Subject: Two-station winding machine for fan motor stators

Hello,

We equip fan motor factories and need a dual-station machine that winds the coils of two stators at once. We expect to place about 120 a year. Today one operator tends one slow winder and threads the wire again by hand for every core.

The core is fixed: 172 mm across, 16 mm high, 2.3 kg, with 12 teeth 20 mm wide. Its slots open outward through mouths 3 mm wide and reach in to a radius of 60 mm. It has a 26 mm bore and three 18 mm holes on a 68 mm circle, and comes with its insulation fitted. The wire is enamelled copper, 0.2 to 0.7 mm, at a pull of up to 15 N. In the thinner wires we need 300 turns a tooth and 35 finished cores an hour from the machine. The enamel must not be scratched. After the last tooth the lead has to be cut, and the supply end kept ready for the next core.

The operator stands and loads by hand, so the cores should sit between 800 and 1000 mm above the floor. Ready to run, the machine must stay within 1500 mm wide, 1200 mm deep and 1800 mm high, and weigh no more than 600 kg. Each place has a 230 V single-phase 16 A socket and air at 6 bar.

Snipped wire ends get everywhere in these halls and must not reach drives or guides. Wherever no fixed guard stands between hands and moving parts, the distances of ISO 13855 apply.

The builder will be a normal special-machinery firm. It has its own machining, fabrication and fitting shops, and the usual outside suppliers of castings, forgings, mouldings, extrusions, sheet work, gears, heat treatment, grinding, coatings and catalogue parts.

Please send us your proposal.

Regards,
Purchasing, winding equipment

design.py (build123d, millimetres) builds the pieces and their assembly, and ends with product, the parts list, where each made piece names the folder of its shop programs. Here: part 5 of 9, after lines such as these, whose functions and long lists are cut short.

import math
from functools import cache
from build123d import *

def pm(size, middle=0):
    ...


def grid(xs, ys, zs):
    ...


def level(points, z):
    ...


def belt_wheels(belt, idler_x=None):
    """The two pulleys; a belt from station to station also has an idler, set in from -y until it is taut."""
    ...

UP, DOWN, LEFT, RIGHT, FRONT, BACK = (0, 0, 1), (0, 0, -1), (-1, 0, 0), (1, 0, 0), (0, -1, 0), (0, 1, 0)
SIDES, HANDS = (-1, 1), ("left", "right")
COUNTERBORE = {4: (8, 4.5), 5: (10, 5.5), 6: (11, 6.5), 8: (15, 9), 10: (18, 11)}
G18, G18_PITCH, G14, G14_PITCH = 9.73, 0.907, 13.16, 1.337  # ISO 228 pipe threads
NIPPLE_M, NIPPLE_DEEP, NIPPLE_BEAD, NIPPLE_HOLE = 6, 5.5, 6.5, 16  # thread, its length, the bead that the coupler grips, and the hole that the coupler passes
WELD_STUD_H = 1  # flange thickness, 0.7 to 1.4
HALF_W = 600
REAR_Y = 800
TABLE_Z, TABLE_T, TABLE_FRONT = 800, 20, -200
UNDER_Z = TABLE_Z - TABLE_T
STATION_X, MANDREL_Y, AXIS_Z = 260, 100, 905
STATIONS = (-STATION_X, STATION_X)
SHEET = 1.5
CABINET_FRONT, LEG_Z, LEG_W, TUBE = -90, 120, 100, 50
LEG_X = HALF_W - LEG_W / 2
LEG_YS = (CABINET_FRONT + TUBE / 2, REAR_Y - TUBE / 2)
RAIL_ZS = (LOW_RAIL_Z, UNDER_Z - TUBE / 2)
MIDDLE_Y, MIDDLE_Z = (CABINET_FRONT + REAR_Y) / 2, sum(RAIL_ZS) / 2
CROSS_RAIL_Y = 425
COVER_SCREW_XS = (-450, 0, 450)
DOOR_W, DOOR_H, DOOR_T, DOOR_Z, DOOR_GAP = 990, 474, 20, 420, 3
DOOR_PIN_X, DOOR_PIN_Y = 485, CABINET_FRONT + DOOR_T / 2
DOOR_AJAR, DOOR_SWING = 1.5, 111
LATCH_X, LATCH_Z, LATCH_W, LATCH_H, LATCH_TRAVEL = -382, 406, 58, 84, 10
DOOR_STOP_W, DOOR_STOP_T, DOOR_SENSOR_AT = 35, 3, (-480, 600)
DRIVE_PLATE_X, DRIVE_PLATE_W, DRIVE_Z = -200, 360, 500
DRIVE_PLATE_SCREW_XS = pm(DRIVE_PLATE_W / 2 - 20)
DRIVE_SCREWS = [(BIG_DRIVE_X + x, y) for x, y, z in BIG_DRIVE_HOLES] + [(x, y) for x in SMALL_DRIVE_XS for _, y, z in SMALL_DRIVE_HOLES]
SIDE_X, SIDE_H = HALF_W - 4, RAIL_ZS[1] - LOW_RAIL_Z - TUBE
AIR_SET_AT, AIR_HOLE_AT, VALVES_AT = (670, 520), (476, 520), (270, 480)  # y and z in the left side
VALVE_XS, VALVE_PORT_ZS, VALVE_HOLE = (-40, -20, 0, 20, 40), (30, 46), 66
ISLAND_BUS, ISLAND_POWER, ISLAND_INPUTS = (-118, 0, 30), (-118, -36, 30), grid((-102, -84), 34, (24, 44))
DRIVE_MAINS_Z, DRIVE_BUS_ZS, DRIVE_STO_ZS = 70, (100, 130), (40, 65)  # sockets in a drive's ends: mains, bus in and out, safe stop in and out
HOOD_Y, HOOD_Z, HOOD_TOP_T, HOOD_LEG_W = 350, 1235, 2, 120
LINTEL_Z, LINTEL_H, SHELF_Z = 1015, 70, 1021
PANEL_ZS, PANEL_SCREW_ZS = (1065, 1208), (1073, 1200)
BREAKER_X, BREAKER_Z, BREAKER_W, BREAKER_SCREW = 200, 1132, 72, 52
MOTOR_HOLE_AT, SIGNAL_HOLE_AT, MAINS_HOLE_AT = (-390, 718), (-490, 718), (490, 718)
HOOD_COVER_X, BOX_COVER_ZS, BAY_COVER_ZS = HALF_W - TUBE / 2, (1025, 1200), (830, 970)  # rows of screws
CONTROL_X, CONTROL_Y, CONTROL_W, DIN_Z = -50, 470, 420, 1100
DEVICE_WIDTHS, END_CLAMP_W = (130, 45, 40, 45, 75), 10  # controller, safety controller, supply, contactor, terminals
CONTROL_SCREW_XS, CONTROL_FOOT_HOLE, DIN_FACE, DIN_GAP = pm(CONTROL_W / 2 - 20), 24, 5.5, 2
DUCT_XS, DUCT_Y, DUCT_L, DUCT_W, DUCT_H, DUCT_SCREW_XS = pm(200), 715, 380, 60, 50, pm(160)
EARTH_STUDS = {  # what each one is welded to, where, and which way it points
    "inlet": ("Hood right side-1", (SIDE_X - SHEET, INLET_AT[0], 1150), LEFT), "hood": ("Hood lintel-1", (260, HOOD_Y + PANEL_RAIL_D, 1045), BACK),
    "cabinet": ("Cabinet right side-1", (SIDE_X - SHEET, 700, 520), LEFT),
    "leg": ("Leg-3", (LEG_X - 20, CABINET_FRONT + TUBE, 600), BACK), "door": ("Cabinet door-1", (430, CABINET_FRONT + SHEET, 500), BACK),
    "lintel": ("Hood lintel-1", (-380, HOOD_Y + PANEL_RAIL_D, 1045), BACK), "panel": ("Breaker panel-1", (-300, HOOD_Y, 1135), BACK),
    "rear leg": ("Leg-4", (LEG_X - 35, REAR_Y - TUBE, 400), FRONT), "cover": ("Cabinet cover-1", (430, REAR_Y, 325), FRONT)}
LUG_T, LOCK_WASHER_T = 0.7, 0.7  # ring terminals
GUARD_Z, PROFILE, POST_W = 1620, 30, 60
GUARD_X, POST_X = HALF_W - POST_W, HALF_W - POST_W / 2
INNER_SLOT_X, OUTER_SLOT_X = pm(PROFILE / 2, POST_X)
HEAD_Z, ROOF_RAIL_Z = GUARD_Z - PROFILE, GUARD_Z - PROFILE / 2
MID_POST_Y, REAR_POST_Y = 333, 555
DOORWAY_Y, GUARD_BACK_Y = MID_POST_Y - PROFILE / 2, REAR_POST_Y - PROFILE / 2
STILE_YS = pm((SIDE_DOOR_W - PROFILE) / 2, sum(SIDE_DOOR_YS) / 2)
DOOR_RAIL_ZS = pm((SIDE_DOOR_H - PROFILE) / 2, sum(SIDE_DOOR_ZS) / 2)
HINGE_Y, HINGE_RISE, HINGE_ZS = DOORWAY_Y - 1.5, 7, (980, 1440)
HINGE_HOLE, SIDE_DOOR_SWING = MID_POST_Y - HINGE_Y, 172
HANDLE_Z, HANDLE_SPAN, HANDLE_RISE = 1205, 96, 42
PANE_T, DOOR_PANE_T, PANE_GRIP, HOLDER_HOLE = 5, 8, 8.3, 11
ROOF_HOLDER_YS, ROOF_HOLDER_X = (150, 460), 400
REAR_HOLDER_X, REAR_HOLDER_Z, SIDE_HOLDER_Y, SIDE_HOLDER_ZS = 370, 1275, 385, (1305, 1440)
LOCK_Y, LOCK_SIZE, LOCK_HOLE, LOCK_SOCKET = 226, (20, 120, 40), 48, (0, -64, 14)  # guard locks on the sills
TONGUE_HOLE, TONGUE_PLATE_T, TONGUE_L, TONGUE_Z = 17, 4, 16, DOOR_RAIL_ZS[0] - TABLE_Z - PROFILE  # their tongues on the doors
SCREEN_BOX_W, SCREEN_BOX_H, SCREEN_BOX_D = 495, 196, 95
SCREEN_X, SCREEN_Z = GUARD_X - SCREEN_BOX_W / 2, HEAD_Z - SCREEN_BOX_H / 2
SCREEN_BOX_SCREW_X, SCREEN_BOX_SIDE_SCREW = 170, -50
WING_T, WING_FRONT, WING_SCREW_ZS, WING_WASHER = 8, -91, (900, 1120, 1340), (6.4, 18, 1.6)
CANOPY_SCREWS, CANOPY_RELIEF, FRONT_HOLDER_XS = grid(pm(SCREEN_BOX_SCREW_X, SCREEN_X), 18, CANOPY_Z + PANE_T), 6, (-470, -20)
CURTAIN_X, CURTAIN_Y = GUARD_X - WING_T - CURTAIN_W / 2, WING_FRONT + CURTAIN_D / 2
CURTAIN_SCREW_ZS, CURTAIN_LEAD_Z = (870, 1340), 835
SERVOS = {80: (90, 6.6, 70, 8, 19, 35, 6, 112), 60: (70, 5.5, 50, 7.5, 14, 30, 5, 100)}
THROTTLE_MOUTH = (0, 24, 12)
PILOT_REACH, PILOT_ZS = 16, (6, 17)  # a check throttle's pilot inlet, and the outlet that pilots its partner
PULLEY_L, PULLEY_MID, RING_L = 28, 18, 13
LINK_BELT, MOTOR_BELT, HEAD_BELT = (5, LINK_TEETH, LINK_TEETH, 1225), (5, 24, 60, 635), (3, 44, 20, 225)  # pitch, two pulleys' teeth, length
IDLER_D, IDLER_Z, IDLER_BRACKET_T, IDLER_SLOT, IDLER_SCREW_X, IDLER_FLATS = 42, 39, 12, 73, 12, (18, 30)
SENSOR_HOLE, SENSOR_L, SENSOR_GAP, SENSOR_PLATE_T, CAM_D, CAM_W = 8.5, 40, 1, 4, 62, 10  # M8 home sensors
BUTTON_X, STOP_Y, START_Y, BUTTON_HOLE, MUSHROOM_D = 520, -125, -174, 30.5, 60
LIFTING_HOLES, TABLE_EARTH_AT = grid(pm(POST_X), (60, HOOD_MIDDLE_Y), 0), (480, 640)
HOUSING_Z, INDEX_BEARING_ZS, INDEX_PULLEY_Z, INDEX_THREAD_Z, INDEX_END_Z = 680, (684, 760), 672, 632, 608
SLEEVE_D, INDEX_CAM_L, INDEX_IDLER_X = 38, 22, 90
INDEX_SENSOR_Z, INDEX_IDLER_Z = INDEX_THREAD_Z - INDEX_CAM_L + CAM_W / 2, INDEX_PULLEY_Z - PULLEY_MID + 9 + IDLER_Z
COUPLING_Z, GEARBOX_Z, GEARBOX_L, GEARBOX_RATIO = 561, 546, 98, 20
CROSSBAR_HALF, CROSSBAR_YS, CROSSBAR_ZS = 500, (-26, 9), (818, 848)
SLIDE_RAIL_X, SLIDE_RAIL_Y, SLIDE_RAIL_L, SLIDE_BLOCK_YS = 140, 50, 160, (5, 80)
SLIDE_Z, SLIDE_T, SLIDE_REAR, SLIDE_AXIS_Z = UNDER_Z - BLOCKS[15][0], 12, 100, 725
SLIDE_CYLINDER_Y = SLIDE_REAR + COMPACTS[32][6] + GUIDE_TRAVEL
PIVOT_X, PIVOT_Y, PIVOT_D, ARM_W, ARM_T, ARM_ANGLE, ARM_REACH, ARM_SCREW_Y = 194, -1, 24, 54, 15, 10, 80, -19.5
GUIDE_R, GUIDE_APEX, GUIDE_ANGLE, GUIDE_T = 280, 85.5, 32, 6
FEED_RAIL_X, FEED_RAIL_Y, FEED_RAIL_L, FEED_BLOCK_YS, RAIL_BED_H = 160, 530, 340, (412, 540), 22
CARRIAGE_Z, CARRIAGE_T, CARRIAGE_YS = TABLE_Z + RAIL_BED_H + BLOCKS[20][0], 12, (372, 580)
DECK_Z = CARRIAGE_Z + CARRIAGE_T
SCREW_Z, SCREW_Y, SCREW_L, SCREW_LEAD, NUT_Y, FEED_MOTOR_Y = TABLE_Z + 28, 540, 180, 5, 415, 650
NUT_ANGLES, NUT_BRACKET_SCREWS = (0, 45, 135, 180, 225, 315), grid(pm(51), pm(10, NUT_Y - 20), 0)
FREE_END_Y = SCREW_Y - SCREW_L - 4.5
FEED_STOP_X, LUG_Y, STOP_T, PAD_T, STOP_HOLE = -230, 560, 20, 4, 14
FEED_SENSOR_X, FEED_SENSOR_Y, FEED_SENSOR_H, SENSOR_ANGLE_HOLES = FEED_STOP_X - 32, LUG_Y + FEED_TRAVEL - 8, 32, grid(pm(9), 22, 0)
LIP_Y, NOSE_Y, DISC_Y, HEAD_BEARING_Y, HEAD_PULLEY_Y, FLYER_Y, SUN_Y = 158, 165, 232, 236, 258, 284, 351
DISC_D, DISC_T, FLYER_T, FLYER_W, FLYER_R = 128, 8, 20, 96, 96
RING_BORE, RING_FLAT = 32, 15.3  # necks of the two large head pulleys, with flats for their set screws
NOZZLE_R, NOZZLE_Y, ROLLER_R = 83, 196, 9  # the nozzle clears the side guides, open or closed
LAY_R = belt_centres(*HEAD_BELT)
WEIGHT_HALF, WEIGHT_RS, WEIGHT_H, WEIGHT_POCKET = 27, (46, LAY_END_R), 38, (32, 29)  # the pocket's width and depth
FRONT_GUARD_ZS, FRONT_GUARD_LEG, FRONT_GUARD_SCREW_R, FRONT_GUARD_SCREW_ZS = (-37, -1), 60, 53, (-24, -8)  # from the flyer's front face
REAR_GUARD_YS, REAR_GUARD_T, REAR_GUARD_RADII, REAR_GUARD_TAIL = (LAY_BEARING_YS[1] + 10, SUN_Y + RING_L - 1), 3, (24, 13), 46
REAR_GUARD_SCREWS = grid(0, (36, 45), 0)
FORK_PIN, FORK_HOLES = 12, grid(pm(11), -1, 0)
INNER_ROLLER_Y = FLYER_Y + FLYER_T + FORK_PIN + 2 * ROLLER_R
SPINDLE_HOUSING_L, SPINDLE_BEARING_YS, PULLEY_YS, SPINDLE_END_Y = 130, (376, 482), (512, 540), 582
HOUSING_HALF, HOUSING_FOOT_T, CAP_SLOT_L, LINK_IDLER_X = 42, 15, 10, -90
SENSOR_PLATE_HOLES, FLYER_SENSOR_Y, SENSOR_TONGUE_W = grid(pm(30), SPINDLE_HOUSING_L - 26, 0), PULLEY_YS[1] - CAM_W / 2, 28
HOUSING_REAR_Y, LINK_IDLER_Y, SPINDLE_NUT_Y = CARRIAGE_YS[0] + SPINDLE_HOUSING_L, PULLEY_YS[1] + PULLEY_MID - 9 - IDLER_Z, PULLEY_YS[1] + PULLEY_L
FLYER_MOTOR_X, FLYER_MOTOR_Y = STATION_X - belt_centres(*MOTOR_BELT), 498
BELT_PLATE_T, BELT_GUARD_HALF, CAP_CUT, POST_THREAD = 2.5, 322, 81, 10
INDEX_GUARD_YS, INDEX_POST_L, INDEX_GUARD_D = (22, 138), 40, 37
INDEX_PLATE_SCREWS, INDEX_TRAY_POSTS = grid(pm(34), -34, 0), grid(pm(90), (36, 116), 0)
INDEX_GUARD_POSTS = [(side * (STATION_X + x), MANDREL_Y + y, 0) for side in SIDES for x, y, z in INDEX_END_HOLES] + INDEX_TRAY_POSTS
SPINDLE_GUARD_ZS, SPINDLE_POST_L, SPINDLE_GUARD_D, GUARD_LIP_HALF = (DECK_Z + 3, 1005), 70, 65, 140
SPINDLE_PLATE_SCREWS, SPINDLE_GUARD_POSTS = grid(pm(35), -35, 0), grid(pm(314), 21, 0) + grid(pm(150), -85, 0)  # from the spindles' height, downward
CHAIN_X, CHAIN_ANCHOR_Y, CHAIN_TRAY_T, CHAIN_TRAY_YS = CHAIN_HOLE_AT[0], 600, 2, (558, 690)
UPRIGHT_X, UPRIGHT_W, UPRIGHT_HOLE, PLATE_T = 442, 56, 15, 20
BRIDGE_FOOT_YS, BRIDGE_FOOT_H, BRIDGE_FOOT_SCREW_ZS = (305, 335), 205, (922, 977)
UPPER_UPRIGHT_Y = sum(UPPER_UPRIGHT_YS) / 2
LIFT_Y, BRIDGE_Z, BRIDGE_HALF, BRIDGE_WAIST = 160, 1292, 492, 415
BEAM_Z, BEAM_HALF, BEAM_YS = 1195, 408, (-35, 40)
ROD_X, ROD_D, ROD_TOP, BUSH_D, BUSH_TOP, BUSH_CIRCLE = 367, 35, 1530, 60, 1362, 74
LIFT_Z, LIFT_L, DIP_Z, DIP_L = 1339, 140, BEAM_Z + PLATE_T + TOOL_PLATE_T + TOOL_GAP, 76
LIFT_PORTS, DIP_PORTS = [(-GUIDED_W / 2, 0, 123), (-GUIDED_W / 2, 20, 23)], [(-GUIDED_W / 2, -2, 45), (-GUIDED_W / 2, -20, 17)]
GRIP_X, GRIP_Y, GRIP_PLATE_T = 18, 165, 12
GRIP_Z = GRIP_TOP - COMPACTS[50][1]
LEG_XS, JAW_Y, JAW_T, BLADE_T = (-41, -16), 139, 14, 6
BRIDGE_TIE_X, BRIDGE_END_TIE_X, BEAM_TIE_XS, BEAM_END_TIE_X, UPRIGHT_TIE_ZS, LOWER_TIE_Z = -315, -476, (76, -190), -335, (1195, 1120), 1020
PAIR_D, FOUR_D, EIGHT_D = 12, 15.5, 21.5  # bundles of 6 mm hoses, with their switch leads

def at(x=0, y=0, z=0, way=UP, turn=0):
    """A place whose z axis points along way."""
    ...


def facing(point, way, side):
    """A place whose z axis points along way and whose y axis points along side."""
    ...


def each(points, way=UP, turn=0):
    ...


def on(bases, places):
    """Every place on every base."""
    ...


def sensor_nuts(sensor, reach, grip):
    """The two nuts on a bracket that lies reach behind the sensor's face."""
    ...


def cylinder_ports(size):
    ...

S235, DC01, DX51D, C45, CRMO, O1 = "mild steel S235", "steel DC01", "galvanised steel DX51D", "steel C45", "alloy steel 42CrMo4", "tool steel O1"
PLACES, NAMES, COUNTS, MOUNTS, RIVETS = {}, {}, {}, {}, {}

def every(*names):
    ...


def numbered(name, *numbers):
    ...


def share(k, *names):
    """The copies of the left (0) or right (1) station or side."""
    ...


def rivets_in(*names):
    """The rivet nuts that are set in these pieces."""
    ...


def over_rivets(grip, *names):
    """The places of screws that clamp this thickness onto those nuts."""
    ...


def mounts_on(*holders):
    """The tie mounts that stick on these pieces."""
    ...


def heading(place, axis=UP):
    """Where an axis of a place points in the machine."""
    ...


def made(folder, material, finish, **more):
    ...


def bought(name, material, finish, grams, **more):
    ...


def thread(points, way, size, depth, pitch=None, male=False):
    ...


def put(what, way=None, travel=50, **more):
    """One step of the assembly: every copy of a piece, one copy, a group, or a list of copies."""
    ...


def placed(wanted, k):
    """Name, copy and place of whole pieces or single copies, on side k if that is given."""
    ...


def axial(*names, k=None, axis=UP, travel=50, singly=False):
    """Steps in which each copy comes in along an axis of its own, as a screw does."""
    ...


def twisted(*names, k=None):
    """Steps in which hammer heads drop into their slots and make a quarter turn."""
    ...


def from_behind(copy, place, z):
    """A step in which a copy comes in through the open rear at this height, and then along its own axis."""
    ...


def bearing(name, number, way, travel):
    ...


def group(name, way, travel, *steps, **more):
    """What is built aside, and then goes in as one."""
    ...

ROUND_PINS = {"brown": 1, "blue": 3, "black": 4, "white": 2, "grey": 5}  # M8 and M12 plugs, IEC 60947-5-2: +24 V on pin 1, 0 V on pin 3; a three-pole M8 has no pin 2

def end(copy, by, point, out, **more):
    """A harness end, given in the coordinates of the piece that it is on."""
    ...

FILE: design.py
def hose_ends(throttles, first_port):
    """Both ends of each hose: its throttle, and the next outlet of the valve island."""
    ports = grid(VALVE_XS, 40, VALVE_PORT_ZS)[first_port:]
    return ({hose: end(copy, "fitting", THROTTLE_MOUTH, BACK) for hose, copy in throttles.items()}
            | {f"{hose} valve": end("Valve island-1", "fitting", port, BACK) for hose, port in zip(throttles, ports)})


def hoses(throttles):
    return [{"kind": "PU hose 6x4 yellow", "d": 6, "from": f"{hose} valve", "to": hose} for hose in throttles]


def pilot_hoses(unit, side, lengths):
    """Each of a cylinder's two check throttles pilots the other."""
    throttles = every(f"{unit} throttle")
    inlet, outlet = grid(side * PILOT_REACH, 0, PILOT_ZS)
    return [{"name": f"{unit} pilot {k + 1}", "after": "Bridge screw-1",
             "ends": {"outlet": end(throttles[k], "fitting", outlet, (side, 0, 0)), "inlet": end(throttles[1 - k], "fitting", inlet, (side, 0, 0))},
             "runs": [["outlet", length, "inlet"]], "cables": [{"kind": "PU hose 4x2.5 yellow", "d": 4, "from": "outlet", "to": "inlet"}]} for k, length in enumerate(lengths)]


def motor_ends(axis, square, side, drive, depth):
    """The motor's two leads, and their plugs on the drive."""
    motor, length = f"{axis.title()} motor case-1", SERVOS[square][-1]
    return {f"{axis} power": end(motor, "lead", (side * 0.15 * square, 0.58 * square, 50 - length), (side, 0, 0)),
            f"{axis} encoder": end(motor, "lead", (side * 0.15 * square, 0.58 * square, 28 - length), (side, 0, 0)),
            f"{axis} output": end(drive, "pluggable 5.08 4", (0, -42, depth), UP, row=UP, keyed="label"),
            f"{axis} feedback": end(drive, "D-sub 9", (0, 34, depth), UP, row=UP, keyed="label")}


def motor_cables(axis, amps):
    phases = [[f"{axis} {net}", str(n), str(n), colour, amps] for n, (net, colour) in enumerate((("U", "brown"), ("V", "black"), ("W", "grey")), 1)]
    signals = [[f"{axis} {net}", str(n), str(n), colour, 0.1] for n, (net, colour) in enumerate((("5V", "red"), ("0V", "black"), ("D+", "green"), ("D-", "yellow")), 1)]
    return [{"kind": "4x0.75 screened robot cable", "d": 7.5, "from": f"{axis} output", "to": f"{axis} power", "cores": phases + [["PE", "4", "4", "green-yellow", 0]]},
            {"kind": "4x0.25 screened robot cable", "d": 5.2, "from": f"{axis} feedback", "to": f"{axis} encoder", "cores": signals}]


def plugs(copy, entries, *names):
    return {name: end(copy, f"pluggable {pitch} {ways}", (x, y, DIN_FACE + depth), UP, row=RIGHT, keyed="coding pins", fitted_in_place=True)
            for name, (x, y, depth, ways, pitch) in entries.items() if name in names}


def ferrules(copy, entries, *names):
    return {name: end(copy, "ferrule", (x, y, DIN_FACE + depth), UP, row=RIGHT, pitch=pitch) for name, (x, y, depth, ways, pitch) in entries.items() if name in names}


def earth_ring(stud, out):
    return end(f"Earth stud-{list(EARTH_STUDS).index(stud) + 1}", "ring M6", (0, 0, WELD_STUD_H), UP, row=EARTH_STUDS[stud][2]) | {"out": out}


def mains_wires(start, finish, live, neutral, amps):
    return [[live, f"{start}.1", f"{finish}.1", "1.5 mm2 brown 600 V", amps], [neutral, f"{start}.2", f"{finish}.2", "1.5 mm2 blue 600 V", amps]]


def earth_wire(start, finish, size=2.5):
    return ["PE", start, finish, f"{size} mm2 green-yellow"]


def mains_cable(size, start, finish, live, neutral, amps, **more):
    return {"kind": f"3G{size} cable", "from": start, "to": finish, "cores": [[live, "1", "1", "brown", amps], [neutral, "2", "2", "blue", amps], ["PE", "3", "3", "green-yellow", 0]], **more}


def signal_cable(size, start, finish, nets, first=1, amps=0.1, kind="cable", colours=tuple(ROUND_PINS), round_plug=False, **more):
    """Its cores take the pins from first on at the start, and from 1 on at the finish; in a round plug there, each takes the pin of its colour."""
    cores = [[net, str(first + n), str(ROUND_PINS[colour] if round_plug else 1 + n), colour, amps] for n, (net, colour) in enumerate(zip(nets, colours))]
    return {"kind": f"{len(nets)}x{size} {kind}", "from": start, "to": finish, "cores": cores, **more}


def safe_stop_plug(drive, socket):
    return end(drive, "pluggable 3.81 5", (0, 72, DRIVE_STO_ZS[socket]), BACK, row=RIGHT, keyed="label")


def reed_ends(switches, first_input):
    """Both ends of each reed switch's lead: the switch, and the next input of the valve island."""
    return ({name: end(copy, "lead", (14, 0, 0), RIGHT) for name, copy in switches.items()}
            | {f"{name} input": end("Valve island-1", "M8 3", socket, BACK, keyed="label") for name, socket in zip(switches, ISLAND_INPUTS[first_input:])})


def reed_leads(switches):
    """A two-wire switch lies between an M8 input's supply, pin 1, and its signal, pin 4."""
    return [{"kind": "2x0.14 robot cable", "d": 2.8, "from": f"{name} input", "to": name, "cores": [["+24V", "1", "1", "brown", 0.01], [name, "4", "2", "blue", 0.01]]} for name in switches]


def home_ends(axis, drive, depth):
    return {f"{axis} home": end(f"{axis.title()} sensor-1", "lead", (0, 0, -SENSOR_L), DOWN), f"{axis} input": end(drive, "pluggable 3.81 3", (0, 0, depth), UP, row=UP, keyed="label")}


def home_lead(axis):
    return signal_cable(0.14, f"{axis} input", f"{axis} home", (f"{axis} 24V", f"{axis} 0V", f"{axis} home"), amps=0.02, kind="robot cable", d=3.5)


# ---------------------------------------------------------------- order of assembly

def cabinet_steps():
    steps = [put("Leg"), put("Foot plate", DOWN), put("Cap plate", UP), put(every("Front top rail", "Front bottom rail"), FRONT, 80), put("Rear rail", BACK, 80),
             put(share(0, "Side rail"), LEFT, 80), put(share(1, "Side rail"), RIGHT, 80), put("Cross rail-1", DOWN, 80), put("Cross rail-2", UP, 80),
             put("Cabinet left side", LEFT), put("Cabinet right side", RIGHT), put("Cabinet floor", DOWN), put("Door stop", FRONT), *axial(*numbered("Earth stud", 3, 4, 8))]
    for n in range(1, 5):
        steps += group(f"foot {n}", DOWN, 80, put(f"Levelling foot-{n}"), put(f"Foot nut-{n}", UP, 90))
    return steps + [
        *axial(*rivets_in("Rear rail", "Cross rail")), put("Drive plate", UP, 700),
        *axial(*rivets_in("Drive plate"), "Drive plate screw", "Flyer drive", "Axis drive", *every("Mounting screw")[10:]),
        *axial("Valve island", travel=80), *axial("Valve screw"), *group("service unit", LEFT, 50, put("Air set"), put("Dump valve", FRONT)),
        *axial("Air set screw", "Air set nut", "Air grommet", "Slide valve", "Supply fitting", "Rail grommet"), *sensor_steps("Door sensor", every("Door sensor nut")),
        *axial(*mounts_on("Leg", "Side rail", "Rear rail", "Cross rail", "Front top rail", "Drive plate", "Cabinet left side", "Cabinet right side"))]


def guard_plate_steps(name, way, travel):
    """A belt guard's plate goes on with its posts; of its screws, the first hold the posts, the next four the plate and the rest the tray."""
    screws, posts = every(f"{name} guard screw"), len(PLACES[f"{name} guard post"])
    return group(f"{name.lower()} guard", way, travel, put(f"{name} guard plate"), *axial(f"{name} guard post", *screws[:posts])) + axial(*screws[posts:posts + 4])


def idler_steps(k):
    n, way = k + 1, heading(PLACES["Idler axle"][k])
    roller = group(f"idler roller {n}", way, 40, put(f"Idler roller-{n}"), bearing("Idler", 2 * n - 1, way, 40), bearing("Idler", 2 * n, way, 40), *axial("Roller circlip", k=k))
    return group(f"idler {n}", way, 60, put(f"Idler axle-{n}"), *roller, *axial("Idler circlip", k=k))


def link_belt_steps(name, way):
    """The slack belt is laid on its two pulleys, which then slide onto their shafts together."""
    return group(f"{name.lower()} belt", way, 60, put(f"{name} pulley"), put(f"{name} belt", in_place="wound"))


def sensor_steps(name, nuts):
    return axial(name, axis=DOWN) + axial(*nuts, travel=25)


def table_steps():
    steps = [put("Table"), *axial("Table knob", "Table grommet", "Lead grommet", "Table dowel"), put("Bridge foot", UP), *axial("Bridge foot screw"),
             put(every("Start bezel", "Start cap"), UP), put("Start contacts", DOWN), put(every("Stop bezel", "Stop mushroom"), UP), put("Stop contacts", DOWN),
             *axial("Slide rail", "Slide rail screw"), put("Slide block", BACK, 180),
             *group("guide slide", DOWN, 100, put("Slide plate"), put("Slide post", UP), put("Slide lug", DOWN), *axial("Slide post screw", "Slide apron", "Apron screw", "Slide lug screw", *numbered("Grease nipple", 1, 2, 3, 4))), *axial("Slide block screw"),
             *group("guide cylinder", DOWN, 100, put("Cylinder bracket"), put(every("Guide cylinder", "Guide cylinder rod"), FRONT), *axial("Guide cylinder screw", "Guide throttle", "Guide switch")),
             *axial("Cylinder bracket screw", travel=22, singly=True), *axial("Guide rod screw")]
    for k, n in enumerate((1, 2)):
        steps += group(f"index unit {n}", DOWN, 120, put(f"Index shaft-{n}"), bearing("Index", 2 * n, UP, 90), put(f"Index spacer-{n}", DOWN, 170),
                       bearing("Index", 2 * n - 1, DOWN, 100), put(f"Index housing-{n}", UP, 170),
                       *axial("Index cap", "Index cap screw", "Index sleeve", k=k, travel=90), *axial("Index key", k=k))
    return steps + [
        *axial("Index housing screw", travel=30),
        *group("sensor hanger", BACK, 130, put("Sensor hanger"), put("Idler bracket-1", FRONT), *axial("Idler bracket screw", "Idler washer", "Idler screw", k=0)), *axial("Sensor hanger screw"),
        *guard_plate_steps("Index", DOWN, 80), *link_belt_steps("Index", DOWN), *axial("Index nut", travel=40), *axial("Index set screw", travel=24), *idler_steps(0),
        *sensor_steps("Index sensor", numbered("Sensor nut", 1, 2)), put("Index coupling", DOWN), *axial("Index cam", "Cam set screw"),
        *group("index drive", DOWN, 220, put("Gearbox plate"), put("Drive hanger", BACK), put(["Hanger screw-1", "Hanger screw-4"], BACK),
               put(every("Gearbox case", "Gearbox shaft", "Gearbox hub"), DOWN), *axial(*every("Gearbox screw")[:4], travel=25, singly=True),
               put(every("Index motor case", "Index motor shaft"), DOWN), *axial(*every("Gearbox screw")[4:], travel=120)),
        put([f"Hanger screw-{n}" for n in (2, 3, 5, 6)], BACK),
        *[put(share(k, "Index guard end"), path=[(100 * side, 0, 0), (0, 0, -60)]) for k, side in enumerate(SIDES)], put("Index guard", path=[(0, 0, -45), (0, -150, 0)]),
        *axial(*every("Index guard screw")[-len(INDEX_GUARD_POSTS):])]


def feed_steps():
    return [
        *axial("Rail bed", "Feed rail", "Feed rail screw"), put("Feed block", BACK, 340), *axial("Feed stop", "Feed stop screw", "Stop pad", "Scrap bar", "Scrap bar screw"),
        *group("feed drive", UP, 100, put(every("Ball screw", "Ball nut")), *axial("Feed nipple-5"), put("Nut bracket", FRONT, 90), *axial("Ball nut screw"),
               put(every("Free support", "Free support inner"), FRONT), put(every("Fixed support", "Fixed support inner"), BACK, 80), put("Screw lock nut", BACK), put("Feed coupling", BACK),
               *group("feed motor", BACK, 50, put("Feed motor bracket"), put(every("Feed motor case", "Feed motor shaft"), BACK), *axial("Feed motor screw", travel=120))),
        *axial("Support screw", "Feed bracket screw", travel=70),
        *group("feed sensor", UP, 60, put("Sensor angle"), *sensor_steps("Feed sensor", numbered("Sensor nut", 3, 4))), *axial("Sensor angle screw"),
        *group("carriage", UP, 100, put("Carriage"), put("Stop lug", DOWN), put("Idler bracket-2", UP), *axial(*every("Carriage screw")[:2], *every("Feed nipple")[:4]),
               *axial("Idler bracket screw", k=1)),
        *axial("Feed block screw", *every("Carriage screw")[2:])]


def spindle_steps(k):
    n = k + 1
    steps = [put(f"Spindle-{n}"), bearing("Spindle", 2 * n - 1, FRONT, 180), put(f"Spindle spacer-{n}", BACK, 210), bearing("Spindle", 2 * n, BACK, 120), put(f"Spindle housing-{n}", BACK, 230),
             *axial("Front cap", "Rear cap", "Spindle cap screw", k=k, travel=160), put(f"Fixed pulley-{n}", FRONT, 150), *axial(*share(k, "Ring set screw")[:2]),
             put(share(k, "Inner roller", "Inner roller race"), UP), *axial("Inner roller pin", k=k)]
    steps += axial("Spindle sleeve", f"Spindle key-{2 * n - 1}", k=k, travel=100) + ([] if k else axial("Flyer cam", travel=90))
    return steps + [put(f"{HANDS[k].title()} bay screen", FRONT, 160)]


def flyer_steps(k):
    """Both head belts go onto the lay shaft on the bench; the two large pulleys have no flanges, and slide into them."""
    n, guard_screws = k + 1, share(k, "Belt guard screw")
    return [
        *axial("Flyer key", k=k, travel=30),
        *group(f"flyer {n}", None, 0, put(f"Flyer-{n}"),
               *group(f"lay unit {n}", BACK, 60, put(f"Lay shaft-{n}"), bearing("Lay", 2 * n - 1, FRONT, 50), bearing("Lay", 2 * n, BACK, 50),
                      *axial("Lay housing", k=k, travel=90), put(f"Lay circlip-{n}", FRONT)),
               *axial("Lay housing washer", "Lay housing screw", "Rear belt guard", *guard_screws[:2], k=k, travel=80),
               *group(f"rear head belt {n}", BACK, 40, put(f"Rear lay pulley-{n}"), put(f"Head belt-{2 * n - 1}", in_place="wound")),
               *group(f"front head belt {n}", FRONT, 40, put(f"Front lay pulley-{n}"), put(f"Head belt-{2 * n}", in_place="wound")), *axial("Lay set screw", k=k),
               put(f"Balance weight-{n}", FRONT), *axial("Balance screw", "Flyer fork", "Flyer fork screw", k=k),
               put(share(k, "Flyer roller", "Flyer roller race"), BACK), *axial("Flyer roller pin", k=k), path=[(0, -110, 0), (0, 0, 7), (0, -30, 0)]),
        put(f"Flyer nut-{n}", FRONT, 70),
        *group(f"head disc {n}", FRONT, 60, put(f"Head disc-{n}"), put(f"Head pulley-{n}", BACK), *axial(*share(k, "Ring set screw")[2:]),
               bearing("Head", 2 * n, FRONT, 40), bearing("Head", 2 * n - 1, FRONT, 40)),
        put(f"Head circlip-{n}", FRONT),
        *group(f"head {n}", FRONT, 30, put(f"Winding head-{n}"), put(f"Nose spring-{n}", FRONT, 70), put(f"Nose block-{n}", FRONT), *axial("Nose rod", k=k, travel=80)),
        *axial("Head screw", k=k, travel=25), put(f"Front belt guard-{n}", UP, 160), *axial(*guard_screws[2:]), put(f"Nozzle-{n}", FRONT, 80), *axial("Wire eyelet", k=k)]


def winder_steps():
    steps = feed_steps()
    for k in (0, 1):
        steps += group(f"spindle {k + 1}", UP, 150, *spindle_steps(k)) + axial("Spindle dowel", "Spindle housing screw", k=k, travel=100)
        steps += axial(*every("Bay screen screw")[4 + 2 * k:6 + 2 * k], travel=20) + flyer_steps(k)
    return steps + [
        put(mounts_on("Table"), UP),
        *group("flyer motor", UP, 100, put("Motor plate"), put(every("Flyer motor case", "Flyer motor shaft"), FRONT), *axial("Flyer motor screw", travel=130), *axial("Motor pulley", "Motor set screw")),
        *axial("Motor plate washer", "Motor plate screw"),
        *group("flyer sensor", UP, 30, put("Sensor plate"), *sensor_steps("Flyer sensor", numbered("Sensor nut", 5, 6))), *axial("Sensor plate screw"),
        *guard_plate_steps("Spindle", UP, 110), *axial("Guard grommet"),
        *axial("Spindle pulley", travel=90), *axial("Spindle set screw"), *axial("Spindle key-2", "Spindle key-4", travel=12), put("Motor belt", in_place="wound"),
        *link_belt_steps("Link", BACK), *axial("Spindle nut", "Link set screw", travel=30), *idler_steps(1), *axial("Idler washer", "Idler screw", k=1, travel=30),
        put("Bay hatch", path=[(0, -4.5, 0), (0, 0, 100)]), *axial(*every("Bay screen screw")[:4]),
        put("Chain tray", UP), put(every("Chain anchor", "Chain driver"), UP, 30), *[put(link, in_place="opened") for link in every("Drag chain link")],
        *axial("Chain screw", *mounts_on("Sensor plate")), *axial("Spindle guard", *every("Spindle guard screw")[8:], travel=80),
        *axial("Seal sleeve", "Index seal", "Clamp collar", "Collar screw", "Mandrel", "Drive pin", travel=70), *axial("Core plunger", travel=20),
        *axial("Crossbar", "Crossbar screw", "Arm pivot", "Guide arm", "Arm screw", "Guide post"),
        put("Side guide", UP, 120), *axial("Side guide screw", "Guide post screw", travel=25, singly=True)]


def hood_steps():
    return [
        put("Hood front leg"), put(every("Hood lintel", "Hood front rail"), FRONT, 80), put(every("Hood foot", "Hood tie"), BACK), put("Hood shelf", BACK), put("Hood rear leg", BACK),
        put("Bay baffle", DOWN), put("Hood rear rail", BACK, 80), put("Hood left side", LEFT), put("Hood right side", RIGHT), *axial(*numbered("Earth stud", 1, 2, 6), "Hood top", "Tensioner post"), put("Tensioner bar", UP),
        *axial("Tensioner", "Tensioner screw", "Hood grommet", "Isolator handle", singly=True), put("Isolator body", LEFT), *axial("Inlet gland", "Inlet gland nut"),
        *[from_behind(copy, place, DIN_Z) for name, copy, place in placed(mounts_on("Hood top", "Hood right side", "Hood front rail", "Hood shelf"), None)],
        *axial(*rivets_in("Hood rear leg", "Hood lintel", "Hood front rail", "Hood shelf")),
        *group("control plate", UP, 8, put("Control plate"), *axial(*rivets_in("Control plate"), "Control rail", *numbered("Mounting screw", 1, 2)),
               *[put(name, RIGHT, 470) for name in ("End clamp-1", "Controller", "Safety controller", "Power supply", "Contactor", "Terminal row", "End clamp-2")], *axial("End clamp screw")),
        *axial(*numbered("Mounting screw", 5, 6), travel=20), put(every("Signal duct", "Mains duct"), path=[(0, 0, 20), (0, 150, 0)]), *axial(*every("Mounting screw")[6:10], travel=60),
        *group("breaker panel", FRONT, 80, put("Breaker bracket"), *axial(*rivets_in("Breaker bracket"), "Breaker rail", *numbered("Mounting screw", 3, 4)), put(every("Breaker", "Breaker toggle"), FRONT, 70),
               *group("panel sheet", FRONT, 50, put("Breaker panel"), *axial("Earth stud-7")), *axial("Breaker bracket screw")),
        *axial("Breaker panel screw")]


def overhead_steps():
    beam = [put("Beam"), *axial("Guide rod", "Rod set screw"), put("Gripper plate", DOWN)]
    for k in (0, 1):
        beam += group(f"cutter cylinder {k + 1}", DOWN, 50, put(share(k, "Cutter cylinder", "Cutter rod")), *axial("Cutter switch", k=k))
    beam += [*axial("Cutter cylinder screw"), put("Blade yoke", DOWN), put("Gripper leg", DOWN), *axial("Yoke nut", "Gripper leg screw"), put("Fixed jaw", DOWN),
             put("Jaw dowel", BACK, 25), *axial("Jaw screw"),
             *[step for n in (1, 2) for step in group(f"blade {n}", FRONT, 50, put(f"Blade-{n}"), put(f"Grip pad-{n}", BACK))], *axial("Blade screw", "Jaw cover", "Jaw cover screw", "Cutter throttle")]
    return [
        put("Lower upright", FRONT), *axial("Lower upright washer", "Lower upright screw", "Reach arm", "Upper upright", "Reach arm screw", "Bridge pad"),
        *group("bridge", UP, 300, put("Bridge"), put("Guide bush", DOWN, 90), *axial("Bush screw", "Rod wiper", *numbered("Grease nipple", 5, 6), "Cylinder stand", "Stand screw"),
               put(every("Lift cylinder", "Lift ram"), FRONT), *axial("Lift cylinder screw", "Lift throttle", *numbered("Port plug", 1, 2)), put("Lift switch", UP, 130),
               put("Cylinder spacer", DOWN), *group("dip cylinder", DOWN, 60, put(every("Dip cylinder", "Dip ram")), *axial("Dip throttle", "Port plug-3", "Dip switch", travel=70)), *axial("Dip cylinder screw", travel=130),
               *group("beam", DOWN, 260, *beam), *axial("Beam screw")),
        *axial(*mounts_on("Bridge", "Cylinder stand")), *axial("Bridge screw", travel=70),
        put(every("Bridge tie", "Bridge end tie", "Beam tie", "Beam end tie", "Upright tie", "Lower tie"), in_place="tied")]


def guard_steps():
    steps = [put("Guard sill", UP), *axial("Sill screw"), put(every("Middle post", "Left rear post", "Right rear post"), UP)]
    for k, bar in enumerate(("Light curtain receiver", "Light curtain sender")):
        steps += group(f"front post {k + 1}", FRONT, 50, put(share(k, "Front post")), put(share(k, "Post strip"), FRONT), *twisted(*every("Frame nut")[3 * k:3 * k + 3]))
        steps += group(f"curtain {k + 1}", UP, 80, put(share(k, "Curtain wing")), put(bar, (-SIDES[k], 0, 0)), *axial("Curtain screw", k=k), *axial(mounts_on("Curtain wing")[k]))
        steps += axial("Wing washer", "Wing screw", k=k, travel=25)
        steps += [put(share(k, "Rear post screw"), path=[(0, 0, -75), (-60 * SIDES[k], 0, 0), (0, 300, 0)])]
    for k in (0, 1):
        steps += group(f"roof rail {k + 1}", UP, 50, put(share(k, "Roof cross rail")), *axial("Roof rail screw", k=k))
    steps += [put("Roof side rail", UP), put("Rail strip", FRONT), put("Post cap", UP),
              *twisted(*every("Frame nut")[6:]), *axial("Corner bracket", axis=(0, 1, 1), travel=8, singly=True), *axial("Bracket screw", travel=40, singly=True),
              *twisted("Pane holder"), *[put(share(k, name), path=[(0, 0, 50), (150 * side, 0, 0)]) for name in ("Guard lock", "Lock screw") for k, side in enumerate(SIDES)],
              put("Screen box", FRONT, 120), *axial("Screen box screw", "Screen grommet", *rivets_in("Screen box")), put(every("Touch panel", "Touch glass"), FRONT),
              *axial(*mounts_on("Touch panel")), *axial("Panel clamp", axis=BACK, travel=6),
              *group("screen cover", BACK, 25, put("Screen box cover"), *axial(*rivets_in("Screen box cover"))), *axial("Screen cover screw", travel=25),
              put("Roof pane", UP), put("Rear pane", BACK), put("Side pane-1", LEFT), put("Side pane-2", RIGHT), put("Front pane", FRONT, 130), *axial("Pane screw", "Canopy screw")]
    for k, (stile, way) in enumerate((("Left handle stile", LEFT), ("Right handle stile", RIGHT))):
        steps += group(f"side door {k + 1}", way, 80, put(stile), *axial("Door handle", "Handle screw", k=k), put(share(k, "Side door rail"), BACK),
                       put(share(k, "Door pane"), BACK, 260), put(share(k, "Hinge stile"), BACK), *axial("Stile screw", k=k, travel=60),
                       *twisted("Side door nut", k=k), *axial("Lock tongue", k=k),
                       *[put([f"Post hinge leaf-{n}", f"Door hinge leaf-{n}"], way) for n in (2 * k + 1, 2 * k + 2)], *axial("Side door screw", k=k))
    return steps + axial("Post hinge screw")


def cover_steps():
    door_way = heading(PLACES["Earth stud"][4])
    return [
        *[from_behind(copy, place, z) for name in ("Earth washer", "Earth nut") for copy, place, z in zip(every(name), PLACES[name], (DIN_Z, DIN_Z, MIDDLE_Z))],
        *[from_behind(copy, place, DIN_Z) for name, copy, place in placed(numbered("Earth washer", 6, 7) + numbered("Earth nut", 6, 7), None)],
        *[from_behind(every(name)[-1], PLACES[name][-1], MIDDLE_Z) for name in ("Earth washer", "Earth screw")],
        *[put(copy, path=[(0, 30, 0), (-80, 0, 0), (0, -200, 0)]) for copy in ("Earth washer-4", "Earth nut-4")], *axial("Duct lid", travel=30),
        *group("bay cover", BACK, 130, put("Bay cover"), *axial("Threading tube", "Cover eyelet", "Entry fork", "Entry fork screw", "Entry fork nut"), put(every("Entry roller", "Entry roller race"), BACK), *axial("Entry roller pin")),
        put("Box cover", BACK), put("Door washer", UP),
        *group("cabinet door", FRONT, 80, put("Cabinet door"), *axial("Hinge block", axis=BACK), put("Earth stud-5", door_way),
               put(every("Latch case", "Latch slider"), heading(PLACES["Latch case"][0])), *axial("Latch bolt", axis=DOWN)),
        *axial("Door pin"), put("Earth washer-5", door_way), put("Earth nut-5", door_way),
        *[put(copy, path=[(0, -30, 0), (-80, 0, 0), (0, 200, 0)]) for copy in ("Earth washer-8", "Earth nut-8")],
        *group("cabinet cover", BACK, 50, put("Cabinet cover"), *axial("Earth stud-9", "Earth washer-9", "Earth nut-9")), *axial("Cover screw", "Filter fan", "Outlet filter", travel=90)]


if __name__ == "__main__":
    legs = each(grid(pm(LEG_X), LEG_YS, 0))
    ajar = at(DOOR_PIN_X, DOOR_PIN_Y, 0, UP, DOOR_AJAR) * at(-DOOR_PIN_X, -DOOR_PIN_Y)
    latch = ajar * at(LATCH_X, CABINET_FRONT, LATCH_Z, FRONT)
    door_low, door_high = pm(DOOR_H / 2 - SHEET, DOOR_Z)
    drive_plate = at(DRIVE_PLATE_X, CROSS_RAIL_Y - TUBE / 2, MIDDLE_Z, FRONT)
    drive_row = drive_plate * at(0, DRIVE_Z - MIDDLE_Z, 2.5)
    air_set = facing((-SIDE_X, *AIR_SET_AT), LEFT, UP)
    valves = at(SHEET - SIDE_X, *VALVES_AT, RIGHT)
    door_sensor = at(DOOR_SENSOR_AT[0], CABINET_FRONT + SHEET + 2, DOOR_SENSOR_AT[1], FRONT)
    earth_studs = [(ajar if name == "door" else Pos()) * at(*point, way) for name, (holder, point, way) in EARTH_STUDS.items()]
    earth_lugs = on(earth_studs, at(z=WELD_STUD_H + LUG_T)) + [at(*TABLE_EARTH_AT, UNDER_Z - LUG_T, DOWN)]
    ducts = each(grid(DUCT_XS, DUCT_Y, SHELF_Z))
    breaker = at(BREAKER_X, HOOD_Y, BREAKER_Z, FRONT)
    breaker_rail = breaker * at(z=-52)
    control_rail = at(CONTROL_X, CONTROL_Y + 2.5, DIN_Z, BACK)
    devices = [control_rail * at(sum(DEVICE_WIDTHS[:n]) + (width - sum(DEVICE_WIDTHS)) / 2, 0, DIN_GAP) for n, width in enumerate(DEVICE_WIDTHS)]
    brackets = [at(x, y, z) * Rot(turn, 0, 0) for x in pm(INNER_SLOT_X) for y, z, turn in (
        (PROFILE, TABLE_Z + PROFILE, 0), (DOORWAY_Y, TABLE_Z + PROFILE, 90), (PROFILE, HEAD_Z, 270), (DOORWAY_Y, HEAD_Z, 180), (GUARD_BACK_Y, HEAD_Z, 180))]
    bracket_seats = on(brackets, [at(0, 18, 0), at(0, 0, 18, BACK)])
    hinges = [at(side * (HALF_W + HINGE_RISE), HINGE_Y, z) * Rot(0, 90 - 90 * side, 0) for side in SIDES for z in HINGE_ZS]
    post_hinge_seats, door_hinge_seats = [on(hinges, each(grid(-HINGE_RISE, y, pm(14)), RIGHT)) for y in (HINGE_HOLE, -HINGE_HOLE)]
    handles = [facing((side * HALF_W, STILE_YS[0], HANDLE_Z), (side, 0, 0), UP) for side in SIDES]
    locks = each(grid(pm(INNER_SLOT_X), LOCK_Y, TABLE_Z + PROFILE))
    tongues = [facing((side * POST_X, LOCK_Y, DOOR_RAIL_ZS[0]), (-side, 0, 0), BACK) for side in SIDES]
    lock_seats, tongue_seats = [on(units, each(grid(0, pm(hole), 0))) for units, hole in ((locks, LOCK_HOLE), (tongues, TONGUE_HOLE))]
    door_seats = sorted(door_hinge_seats + tongue_seats, key=lambda place: place.position.X > 0)
    curtains = each(grid(pm(CURTAIN_X), CURTAIN_Y, TABLE_Z))

    wing_seats = [facing((side * GUARD_X, PROFILE / 2, z), (-side, 0, 0), UP) for side in SIDES for z in WING_SCREW_ZS]
    curtain_screws = [at(side * GUARD_X, CURTAIN_Y, z, (side, 0, 0)) for side in SIDES for z in CURTAIN_SCREW_ZS]
    front_holders = [facing((x, PROFILE / 2, HEAD_Z), DOWN, FRONT) for x in FRONT_HOLDER_XS]
    roof_holders = [facing((side * GUARD_X, y, ROOF_RAIL_Z), (-side, 0, 0), UP) for side in SIDES for y in ROOF_HOLDER_YS]
    roof_holders += [facing((x, y, ROOF_RAIL_Z), way, UP) for y, way in ((PROFILE, BACK), (GUARD_BACK_Y, FRONT)) for x in pm(ROOF_HOLDER_X)]
    rear_holders = [facing((x, REAR_POST_Y, HEAD_Z), DOWN, BACK) for x in pm(REAR_HOLDER_X)]
    rear_holders += [facing((side * GUARD_X, REAR_POST_Y, REAR_HOLDER_Z), (-side, 0, 0), BACK) for side in SIDES]
    side_holders = [facing((side * INNER_SLOT_X, y, z), way, (side, 0, 0)) for side in SIDES
                    for y, z, way in [(SIDE_HOLDER_Y, HEAD_Z, DOWN)] + [(GUARD_BACK_Y, z, FRONT) for z in SIDE_HOLDER_ZS]]
    pane_screw = at(0, 10 + PANE_T, HOLDER_HOLE, BACK)
    screen = at(SCREEN_X, 0, SCREEN_Z, FRONT)
    screen_seats = [facing((x, PROFILE / 2, HEAD_Z), DOWN, RIGHT) for x in pm(SCREEN_BOX_SCREW_X, SCREEN_X)]
    screen_seats += [facing((GUARD_X, PROFILE / 2, SCREEN_Z + SCREEN_BOX_SIDE_SCREW), LEFT, UP)]
    rivet_seats = {  # by thread, and by the piece that the nuts are set in
        5: {**{f"Rear rail-{n}": each(grid(COVER_SCREW_XS, REAR_Y, z), BACK) for n, z in enumerate(RAIL_ZS, 1)},
            **{f"Hood rear leg-{n}": each(grid(x, REAR_Y, BOX_COVER_ZS + BAY_COVER_ZS), BACK) for n, x in enumerate(pm(HOOD_COVER_X), 1)},
            **{f"Cross rail-{n}": on(drive_plate, each(grid(DRIVE_PLATE_SCREW_XS, z - MIDDLE_Z, 0))) for n, z in enumerate(RAIL_ZS, 1)},
            **{rail: each(grid(COVER_SCREW_XS, HOOD_Y, z), FRONT) for rail, z in zip(("Hood lintel-1", "Hood front rail-1"), PANEL_SCREW_ZS)},
            "Screen box-1": each(CANOPY_SCREWS, DOWN)},
        4: {"Drive plate-1": on(drive_row, each(level(DRIVE_SCREWS, 0))), "Control plate-1": on(control_rail, each(grid(CONTROL_SCREW_XS, 0, 0))),
            "Breaker bracket-1": on(breaker_rail, each(grid(pm(22), 0, 0))) + on(breaker, each(grid(pm(BREAKER_SCREW), 0, 0))),
            "Hood shelf-1": each(grid([CONTROL_X + x for x in CONTROL_SCREW_XS], CONTROL_Y + CONTROL_FOOT_HOLE, SHELF_Z)) + on(ducts, each(grid(DUCT_SCREW_XS, 0, 0))),
            "Screen box cover-1": [at(x, SCREEN_BOX_D - 11, SCREEN_Z + side * (SCREEN_BOX_H / 2 - SHEET), (0, 0, side)) for side in SIDES for x in pm(SCREEN_BOX_SCREW_X, SCREEN_X)]}}
    RIVETS.update({f"Rivet nut M{size}": [(holder, place) for holder, places in holders.items() for place in places] for size, holders in rivet_seats.items()})
    bracket_nuts, shelf_nuts = over_rivets(0, "Breaker bracket"), over_rivets(0, "Hood shelf")
    mounting_screws = over_rivets(1, "Control plate") + on(bracket_nuts[:2], at(z=1)) + on(shelf_nuts[:2], at(z=2.5)) + on(shelf_nuts[2:], at(z=1.5)) + over_rivets(4, "Drive plate")
    slot_nut = bought("hammer nut for profile, slot B8, M6, steel", "mild steel", "zinc steel", 3.5, threads=thread([(0, 0, -1)], DOWN, 6, 6))
    mandrels = each(grid(STATIONS, MANDREL_Y, 0))
    gearbox = at(STATION_X, MANDREL_Y, GEARBOX_Z)
    index_pulleys = on(mandrels, at(z=INDEX_PULLEY_Z, way=DOWN))
    slide_rails = each(grid(pm(SLIDE_RAIL_X), SLIDE_RAIL_Y, UNDER_Z), DOWN)
    slide_blocks = each(grid(pm(SLIDE_RAIL_X), SLIDE_BLOCK_YS, UNDER_Z), DOWN)
    slide_cylinder = at(0, SLIDE_CYLINDER_Y, SLIDE_AXIS_Z, FRONT, -90)
    arms = [at(x + side * PIVOT_X, PIVOT_Y, CROSSBAR_ZS[1], UP, -side * ARM_ANGLE) for x in STATIONS for side in SIDES]
    guide_posts = [arm * at(0, ARM_REACH, ARM_T, UP, side * (ARM_ANGLE - GUIDE_ANGLE)) for arm, side in zip(arms, SIDES * 2)]
    stop_button, start_button = each(grid(BUTTON_X, (STOP_Y, START_Y), TABLE_Z))
    flow_control = bought("flow control elbow G1/8, push-in 6, meter-out", "brass and PBT", "black plastic", 25, threads=thread([(0, 0, 0)], DOWN, G18, 6, G18_PITCH, True))
    check_throttle = bought("pilot-operated check valve with meter-out throttle, elbow G1/8, push-in 6, pilot inlet and outlet push-in 4", "brass and PBT", "black plastic", 45, threads=flow_control["threads"])
    bearing_cap = made("bearing_cap", C45, "blackened steel")
    small_servo, planetary = "AC servo motor 60 flange, 0.4 kW, 3000 rpm", "planetary servo gearbox 60, ratio 20, 55 N m, keyed clamp hub 14"
    large_servo = "AC servo motor 80 flange, 1 kW, 3.18 N m at 3000 rpm, 11.1 N m peak, 6000 rpm at most, high-inertia rotor 2 kg cm2"
    feed_rails = each(grid(pm(FEED_RAIL_X), FEED_RAIL_Y, TABLE_Z + RAIL_BED_H))
    feed_blocks = [at(x, y, TABLE_Z + RAIL_BED_H, UP, turn) for x in pm(FEED_RAIL_X) for y, turn in zip(FEED_BLOCK_YS, (180, 0))]
    ball_screw, ball_nut, free_end, feed_motor = each(grid(0, (SCREW_Y, NUT_Y, FREE_END_Y, FEED_MOTOR_Y), SCREW_Z), FRONT)
    lug_screws, nut_bracket_screws = [each(level(points, DECK_Z - COUNTERBORE[6][1])) for points in (grid(pm(STOP_HOLE, FEED_STOP_X), LUG_Y, 0), NUT_BRACKET_SCREWS)]
    bay_screen = at(0, CARRIAGE_YS[0], AXIS_Z, FRONT)
    spindles = each(grid(STATIONS, 0, AXIS_Z), BACK)
    lay_shafts = on(spindles, at(0, LAY_R))
    flyer_forks = on(spindles, at(0, -NOZZLE_R, FLYER_Y + FLYER_T))
    entry_forks = on(spindles, at(0, 0, REAR_Y + SHEET, UP, 180))
    fork_roller = at(0, ROLLER_R, FORK_PIN, RIGHT)
    inner_rollers = on(spindles, at(0, -ROLLER_R, INNER_ROLLER_Y, RIGHT))
    flyer_motor = at(FLYER_MOTOR_X, FLYER_MOTOR_Y, AXIS_Z, BACK)
    motor_pulley, spindle_pulley = each(grid((FLYER_MOTOR_X, STATION_X), PULLEY_YS[0], AXIS_Z), BACK)
    link_pulleys = on(spindles, at(z=PULLEY_YS[1]))
    flyer_cam, index_cam = spindles[0] * at(z=PULLEY_YS[0]), mandrels[0] * at(z=INDEX_THREAD_Z, way=DOWN)
    flyer_sensor = at(-STATION_X, FLYER_SENSOR_Y, AXIS_Z + CAM_D / 2 + SENSOR_GAP, DOWN)
    index_sensor = at(-STATION_X, MANDREL_Y + CAM_D / 2 + SENSOR_GAP, INDEX_SENSOR_Z, FRONT)
    sensor_angle, feed_sensor = at(FEED_SENSOR_X, FEED_SENSOR_Y, TABLE_Z, UP, 90), at(FEED_SENSOR_X + 8, FEED_SENSOR_Y, TABLE_Z + FEED_SENSOR_H, RIGHT)
    sensor_plate = at(-STATION_X, CARRIAGE_YS[0], AXIS_Z + HOUSING_HALF)
    home_nuts = (sensor_nuts(index_sensor, 40 - CAM_D / 2 - SENSOR_GAP, SENSOR_PLATE_T) + sensor_nuts(feed_sensor, 8, 3)
                 + sensor_nuts(flyer_sensor, HOUSING_HALF - CAM_D / 2 - SENSOR_GAP, SENSOR_PLATE_T))
    idler_brackets = [at(INDEX_IDLER_X - STATION_X, MANDREL_Y + 40, INDEX_IDLER_Z, DOWN, 180), at(LINK_IDLER_X, LINK_IDLER_Y, DECK_Z, BACK)]
    idlers = [bracket * at(0, belt_wheels(LINK_BELT, x)[2][1] - foot) for bracket, x, foot in zip(idler_brackets, (INDEX_IDLER_X, STATION_X + LINK_IDLER_X), (40, AXIS_Z - DECK_Z))]
    idler_bracket_screws = [bracket * at(x, grip, -IDLER_BRACKET_T / 2, BACK) for bracket, grip in zip(idler_brackets, (SENSOR_PLATE_T, CARRIAGE_T - COUNTERBORE[6][1])) for x in pm(IDLER_SCREW_X)]
    index_plate, spindle_plate = at(z=HOUSING_Z), at(0, HOUSING_REAR_Y, AXIS_Z, BACK)
    index_posts, spindle_posts = on(index_plate, each(level(INDEX_GUARD_POSTS, -BELT_PLATE_T), DOWN)), on(spindle_plate, each(level(SPINDLE_GUARD_POSTS, BELT_PLATE_T)))
    index_guard_screws = on(index_plate, each(INDEX_GUARD_POSTS)) + on(mandrels, each(level(INDEX_PLATE_SCREWS, HOUSING_Z - BELT_PLATE_T), DOWN)) + on(index_posts, at(z=INDEX_POST_L + SHEET))
    spindle_guard_screws = on(spindle_plate, each(SPINDLE_GUARD_POSTS, DOWN)) + on(spindles, each(level(SPINDLE_PLATE_SCREWS, HOUSING_REAR_Y + BELT_PLATE_T))) + on(spindle_posts, at(z=SPINDLE_POST_L + SHEET))
    home_sensor = bought("inductive sensor M8, flush, 1.5 mm, PNP 24 V, 3 m lead", "brass, nickel plated", "nickel", 12, threads=thread([(0, 0, 0)], DOWN, 8, 35, 1, True))
    reed_switch = bought("reed switch 24 V with groove clamp and 3 m lead", "PA6", "black plastic", 5)
    nipple_thread = thread([(0, 0, 0)], DOWN, NIPPLE_M, NIPPLE_DEEP, male=True)
    drag_chain = "drag chain 25 x 25 inside, pitch 50, R 80, 8 links and two pivoting end brackets"
    lock_nut = bought("precision lock nut M20 x 1, 32 x 10, radial screws", CRMO, "blackened steel", 36, threads=thread([(0, 0, 0)], UP, 20, 10, 1))
    circlip = bought("shaft circlip DIN 471 15 x 1, groove 14.3 x 1.1", "spring steel", "blackened steel", 0.7, flexible=True)
    feed_rail, feed_screw = "profile rail and carriage 20, standard, 340 long, 17.8 kN", "ball screw and nut 20 x 5, thread 180 long, 15.2 kN"
    wire_pulley = "ceramic wire roller 20 x 6 on a shielded ball bearing 3 x 10, wide inner ring"
    wire_roller, roller_race = bought(wire_pulley, "alumina", "black plastic", 5.5), bought(wire_pulley, "bearing steel", "ground steel", 0.7)
    roller_fork = made("roller_fork", C45, "blackened steel")
    ring_pulley = bought("timing pulley HTD 3M, 44 teeth, 9 mm belt, no flanges, bore 32 H7, two holes M3", "aluminium 6061", "aluminium", 16,
                         threads=thread([(RING_BORE / 2, 0, RING_L / 2)], RIGHT, 3, 3.4) + thread([(-RING_BORE / 2, 0, RING_L / 2)], LEFT, 3, 3.4))
    ring_screws = [at(side * (RING_FLAT + 4), 0, RING_L / 2, (side, 0, 0)) for side in SIDES]
    belt_guard_screws = each(level(REAR_GUARD_SCREWS, REAR_GUARD_YS[0] + REAR_GUARD_T))
    belt_guard_screws += [at(side * (WEIGHT_HALF + SHEET), FRONT_GUARD_SCREW_R, FLYER_Y + z, (side, 0, 0)) for side in SIDES for z in FRONT_GUARD_SCREW_ZS]
    upright_screw_xs = pm(UPRIGHT_HOLE, -UPRIGHT_X) + pm(UPRIGHT_HOLE, UPRIGHT_X)
    reach_screws = each(grid(pm(UPRIGHT_HOLE), BRIDGE_FOOT_YS[0] - PLATE_T / 2 - UPPER_UPRIGHT_Y, PLATE_T - COUNTERBORE[8][1])) + each(grid(pm(UPRIGHT_HOLE), 0, COUNTERBORE[8][1]), DOWN)
    bridge, beam, lift, dip = each(grid(0, LIFT_Y, (BRIDGE_Z, BEAM_Z, LIFT_Z, DIP_Z)))
    bushes = on(bridge, [at(x) for x in pm(ROD_X)])
    grippers = each(grid(STATIONS, GRIP_Y, 0))
    cutters = on(grippers, at(GRIP_X, 0, GRIP_Z, DOWN))
    jaws = each(grid(STATIONS, JAW_Y, 0), FRONT)
    lift_throttles = on(lift, [facing(p, LEFT, way) for p, way in zip(LIFT_PORTS, (DOWN, BACK))])
    dip_throttles = on(dip, [facing(p, LEFT, UP) for p in DIP_PORTS])
    cutter_throttles = on(cutters, [facing(p, FRONT, LEFT) for p in cylinder_ports(50)])
    ties = {  # the bar's section, the bundle and where it lies; the places
        "Bridge tie": ((110, PLATE_T, FOUR_D, 46), at(BRIDGE_TIE_X, LIFT_Y + 5, BRIDGE_Z + PLATE_T / 2, RIGHT)),
        "Bridge end tie": ((85, PLATE_T, EIGHT_D, 32), at(BRIDGE_END_TIE_X, LIFT_Y + 17.5, BRIDGE_Z + PLATE_T / 2, RIGHT)),
        "Beam tie": ((75, PLATE_T, PAIR_D), each(grid(BEAM_TIE_XS, LIFT_Y + sum(BEAM_YS) / 2, BEAM_Z + PLATE_T / 2), RIGHT)),
        "Beam end tie": ((75, PLATE_T, FOUR_D), at(BEAM_END_TIE_X, LIFT_Y + sum(BEAM_YS) / 2, BEAM_Z + PLATE_T / 2, RIGHT)),
        "Upright tie": ((UPRIGHT_W, 25, EIGHT_D), each(grid(-UPRIGHT_X, UPPER_UPRIGHT_Y, UPRIGHT_TIE_ZS), UP, 180)),
        "Lower tie": ((UPRIGHT_W, PLATE_T, EIGHT_D), at(-UPRIGHT_X, BRIDGE_FOOT_YS[0] - PLATE_T / 2, LOWER_TIE_Z, UP, 180)),
    }
    wall_x, rail_back, ceiling_z = SIDE_X - SHEET, CABINET_FRONT + TUBE, HOOD_Z - HOOD_TOP_T
    MOUNTS |= {  # what each one sticks on, and where
        "stand": ("Bridge-1", bridge * at(120, 48, PLATE_T)), "bridge": ("Bridge-1", bridge * at(260, 48, PLATE_T)), "bridge end": ("Bridge-1", bridge * at(478, 30, PLATE_T, UP, 90)),
        **{name: ("Sensor plate-1", sensor_plate * at(x, y, SENSOR_PLATE_T, UP, turn)) for name, x, y, turn in (("sensor lead", 27, 72, -90), ("carriage", 0, 33, 180), ("chain arm", -105, 24, 180))},
        **{name: ("Table-1", at(x, y, TABLE_Z, UP, turn)) for name, x, y, turn in (("table", -130, 735, 180), ("table left", -255, 738, 180), ("feed sensor", -360, 675, 120))},
        "rear rail": ("Rear rail-2", at(MOTOR_HOLE_AT[0], REAR_Y - TUBE, RAIL_ZS[1] - 10, FRONT, -90)),
        **{f"{axis} rail": ("Cross rail-2", at(x, CROSS_RAIL_Y, UNDER_Z - TUBE, DOWN, 90)) for axis, x in (("flyer", CHAIN_X), ("feed", MOTOR_HOLE_AT[0]))},
        "plate right": ("Drive plate-1", drive_row * at(-10, 160, 0, UP, 180)), "plate left": ("Drive plate-1", drive_row * at(-150, 160, 0, UP, 180)),
        "panel right": ("Hood top-1", at(230, 505, ceiling_z, DOWN, 180)), "panel left": ("Hood top-1", at(-20, 520, ceiling_z, DOWN, 180)),
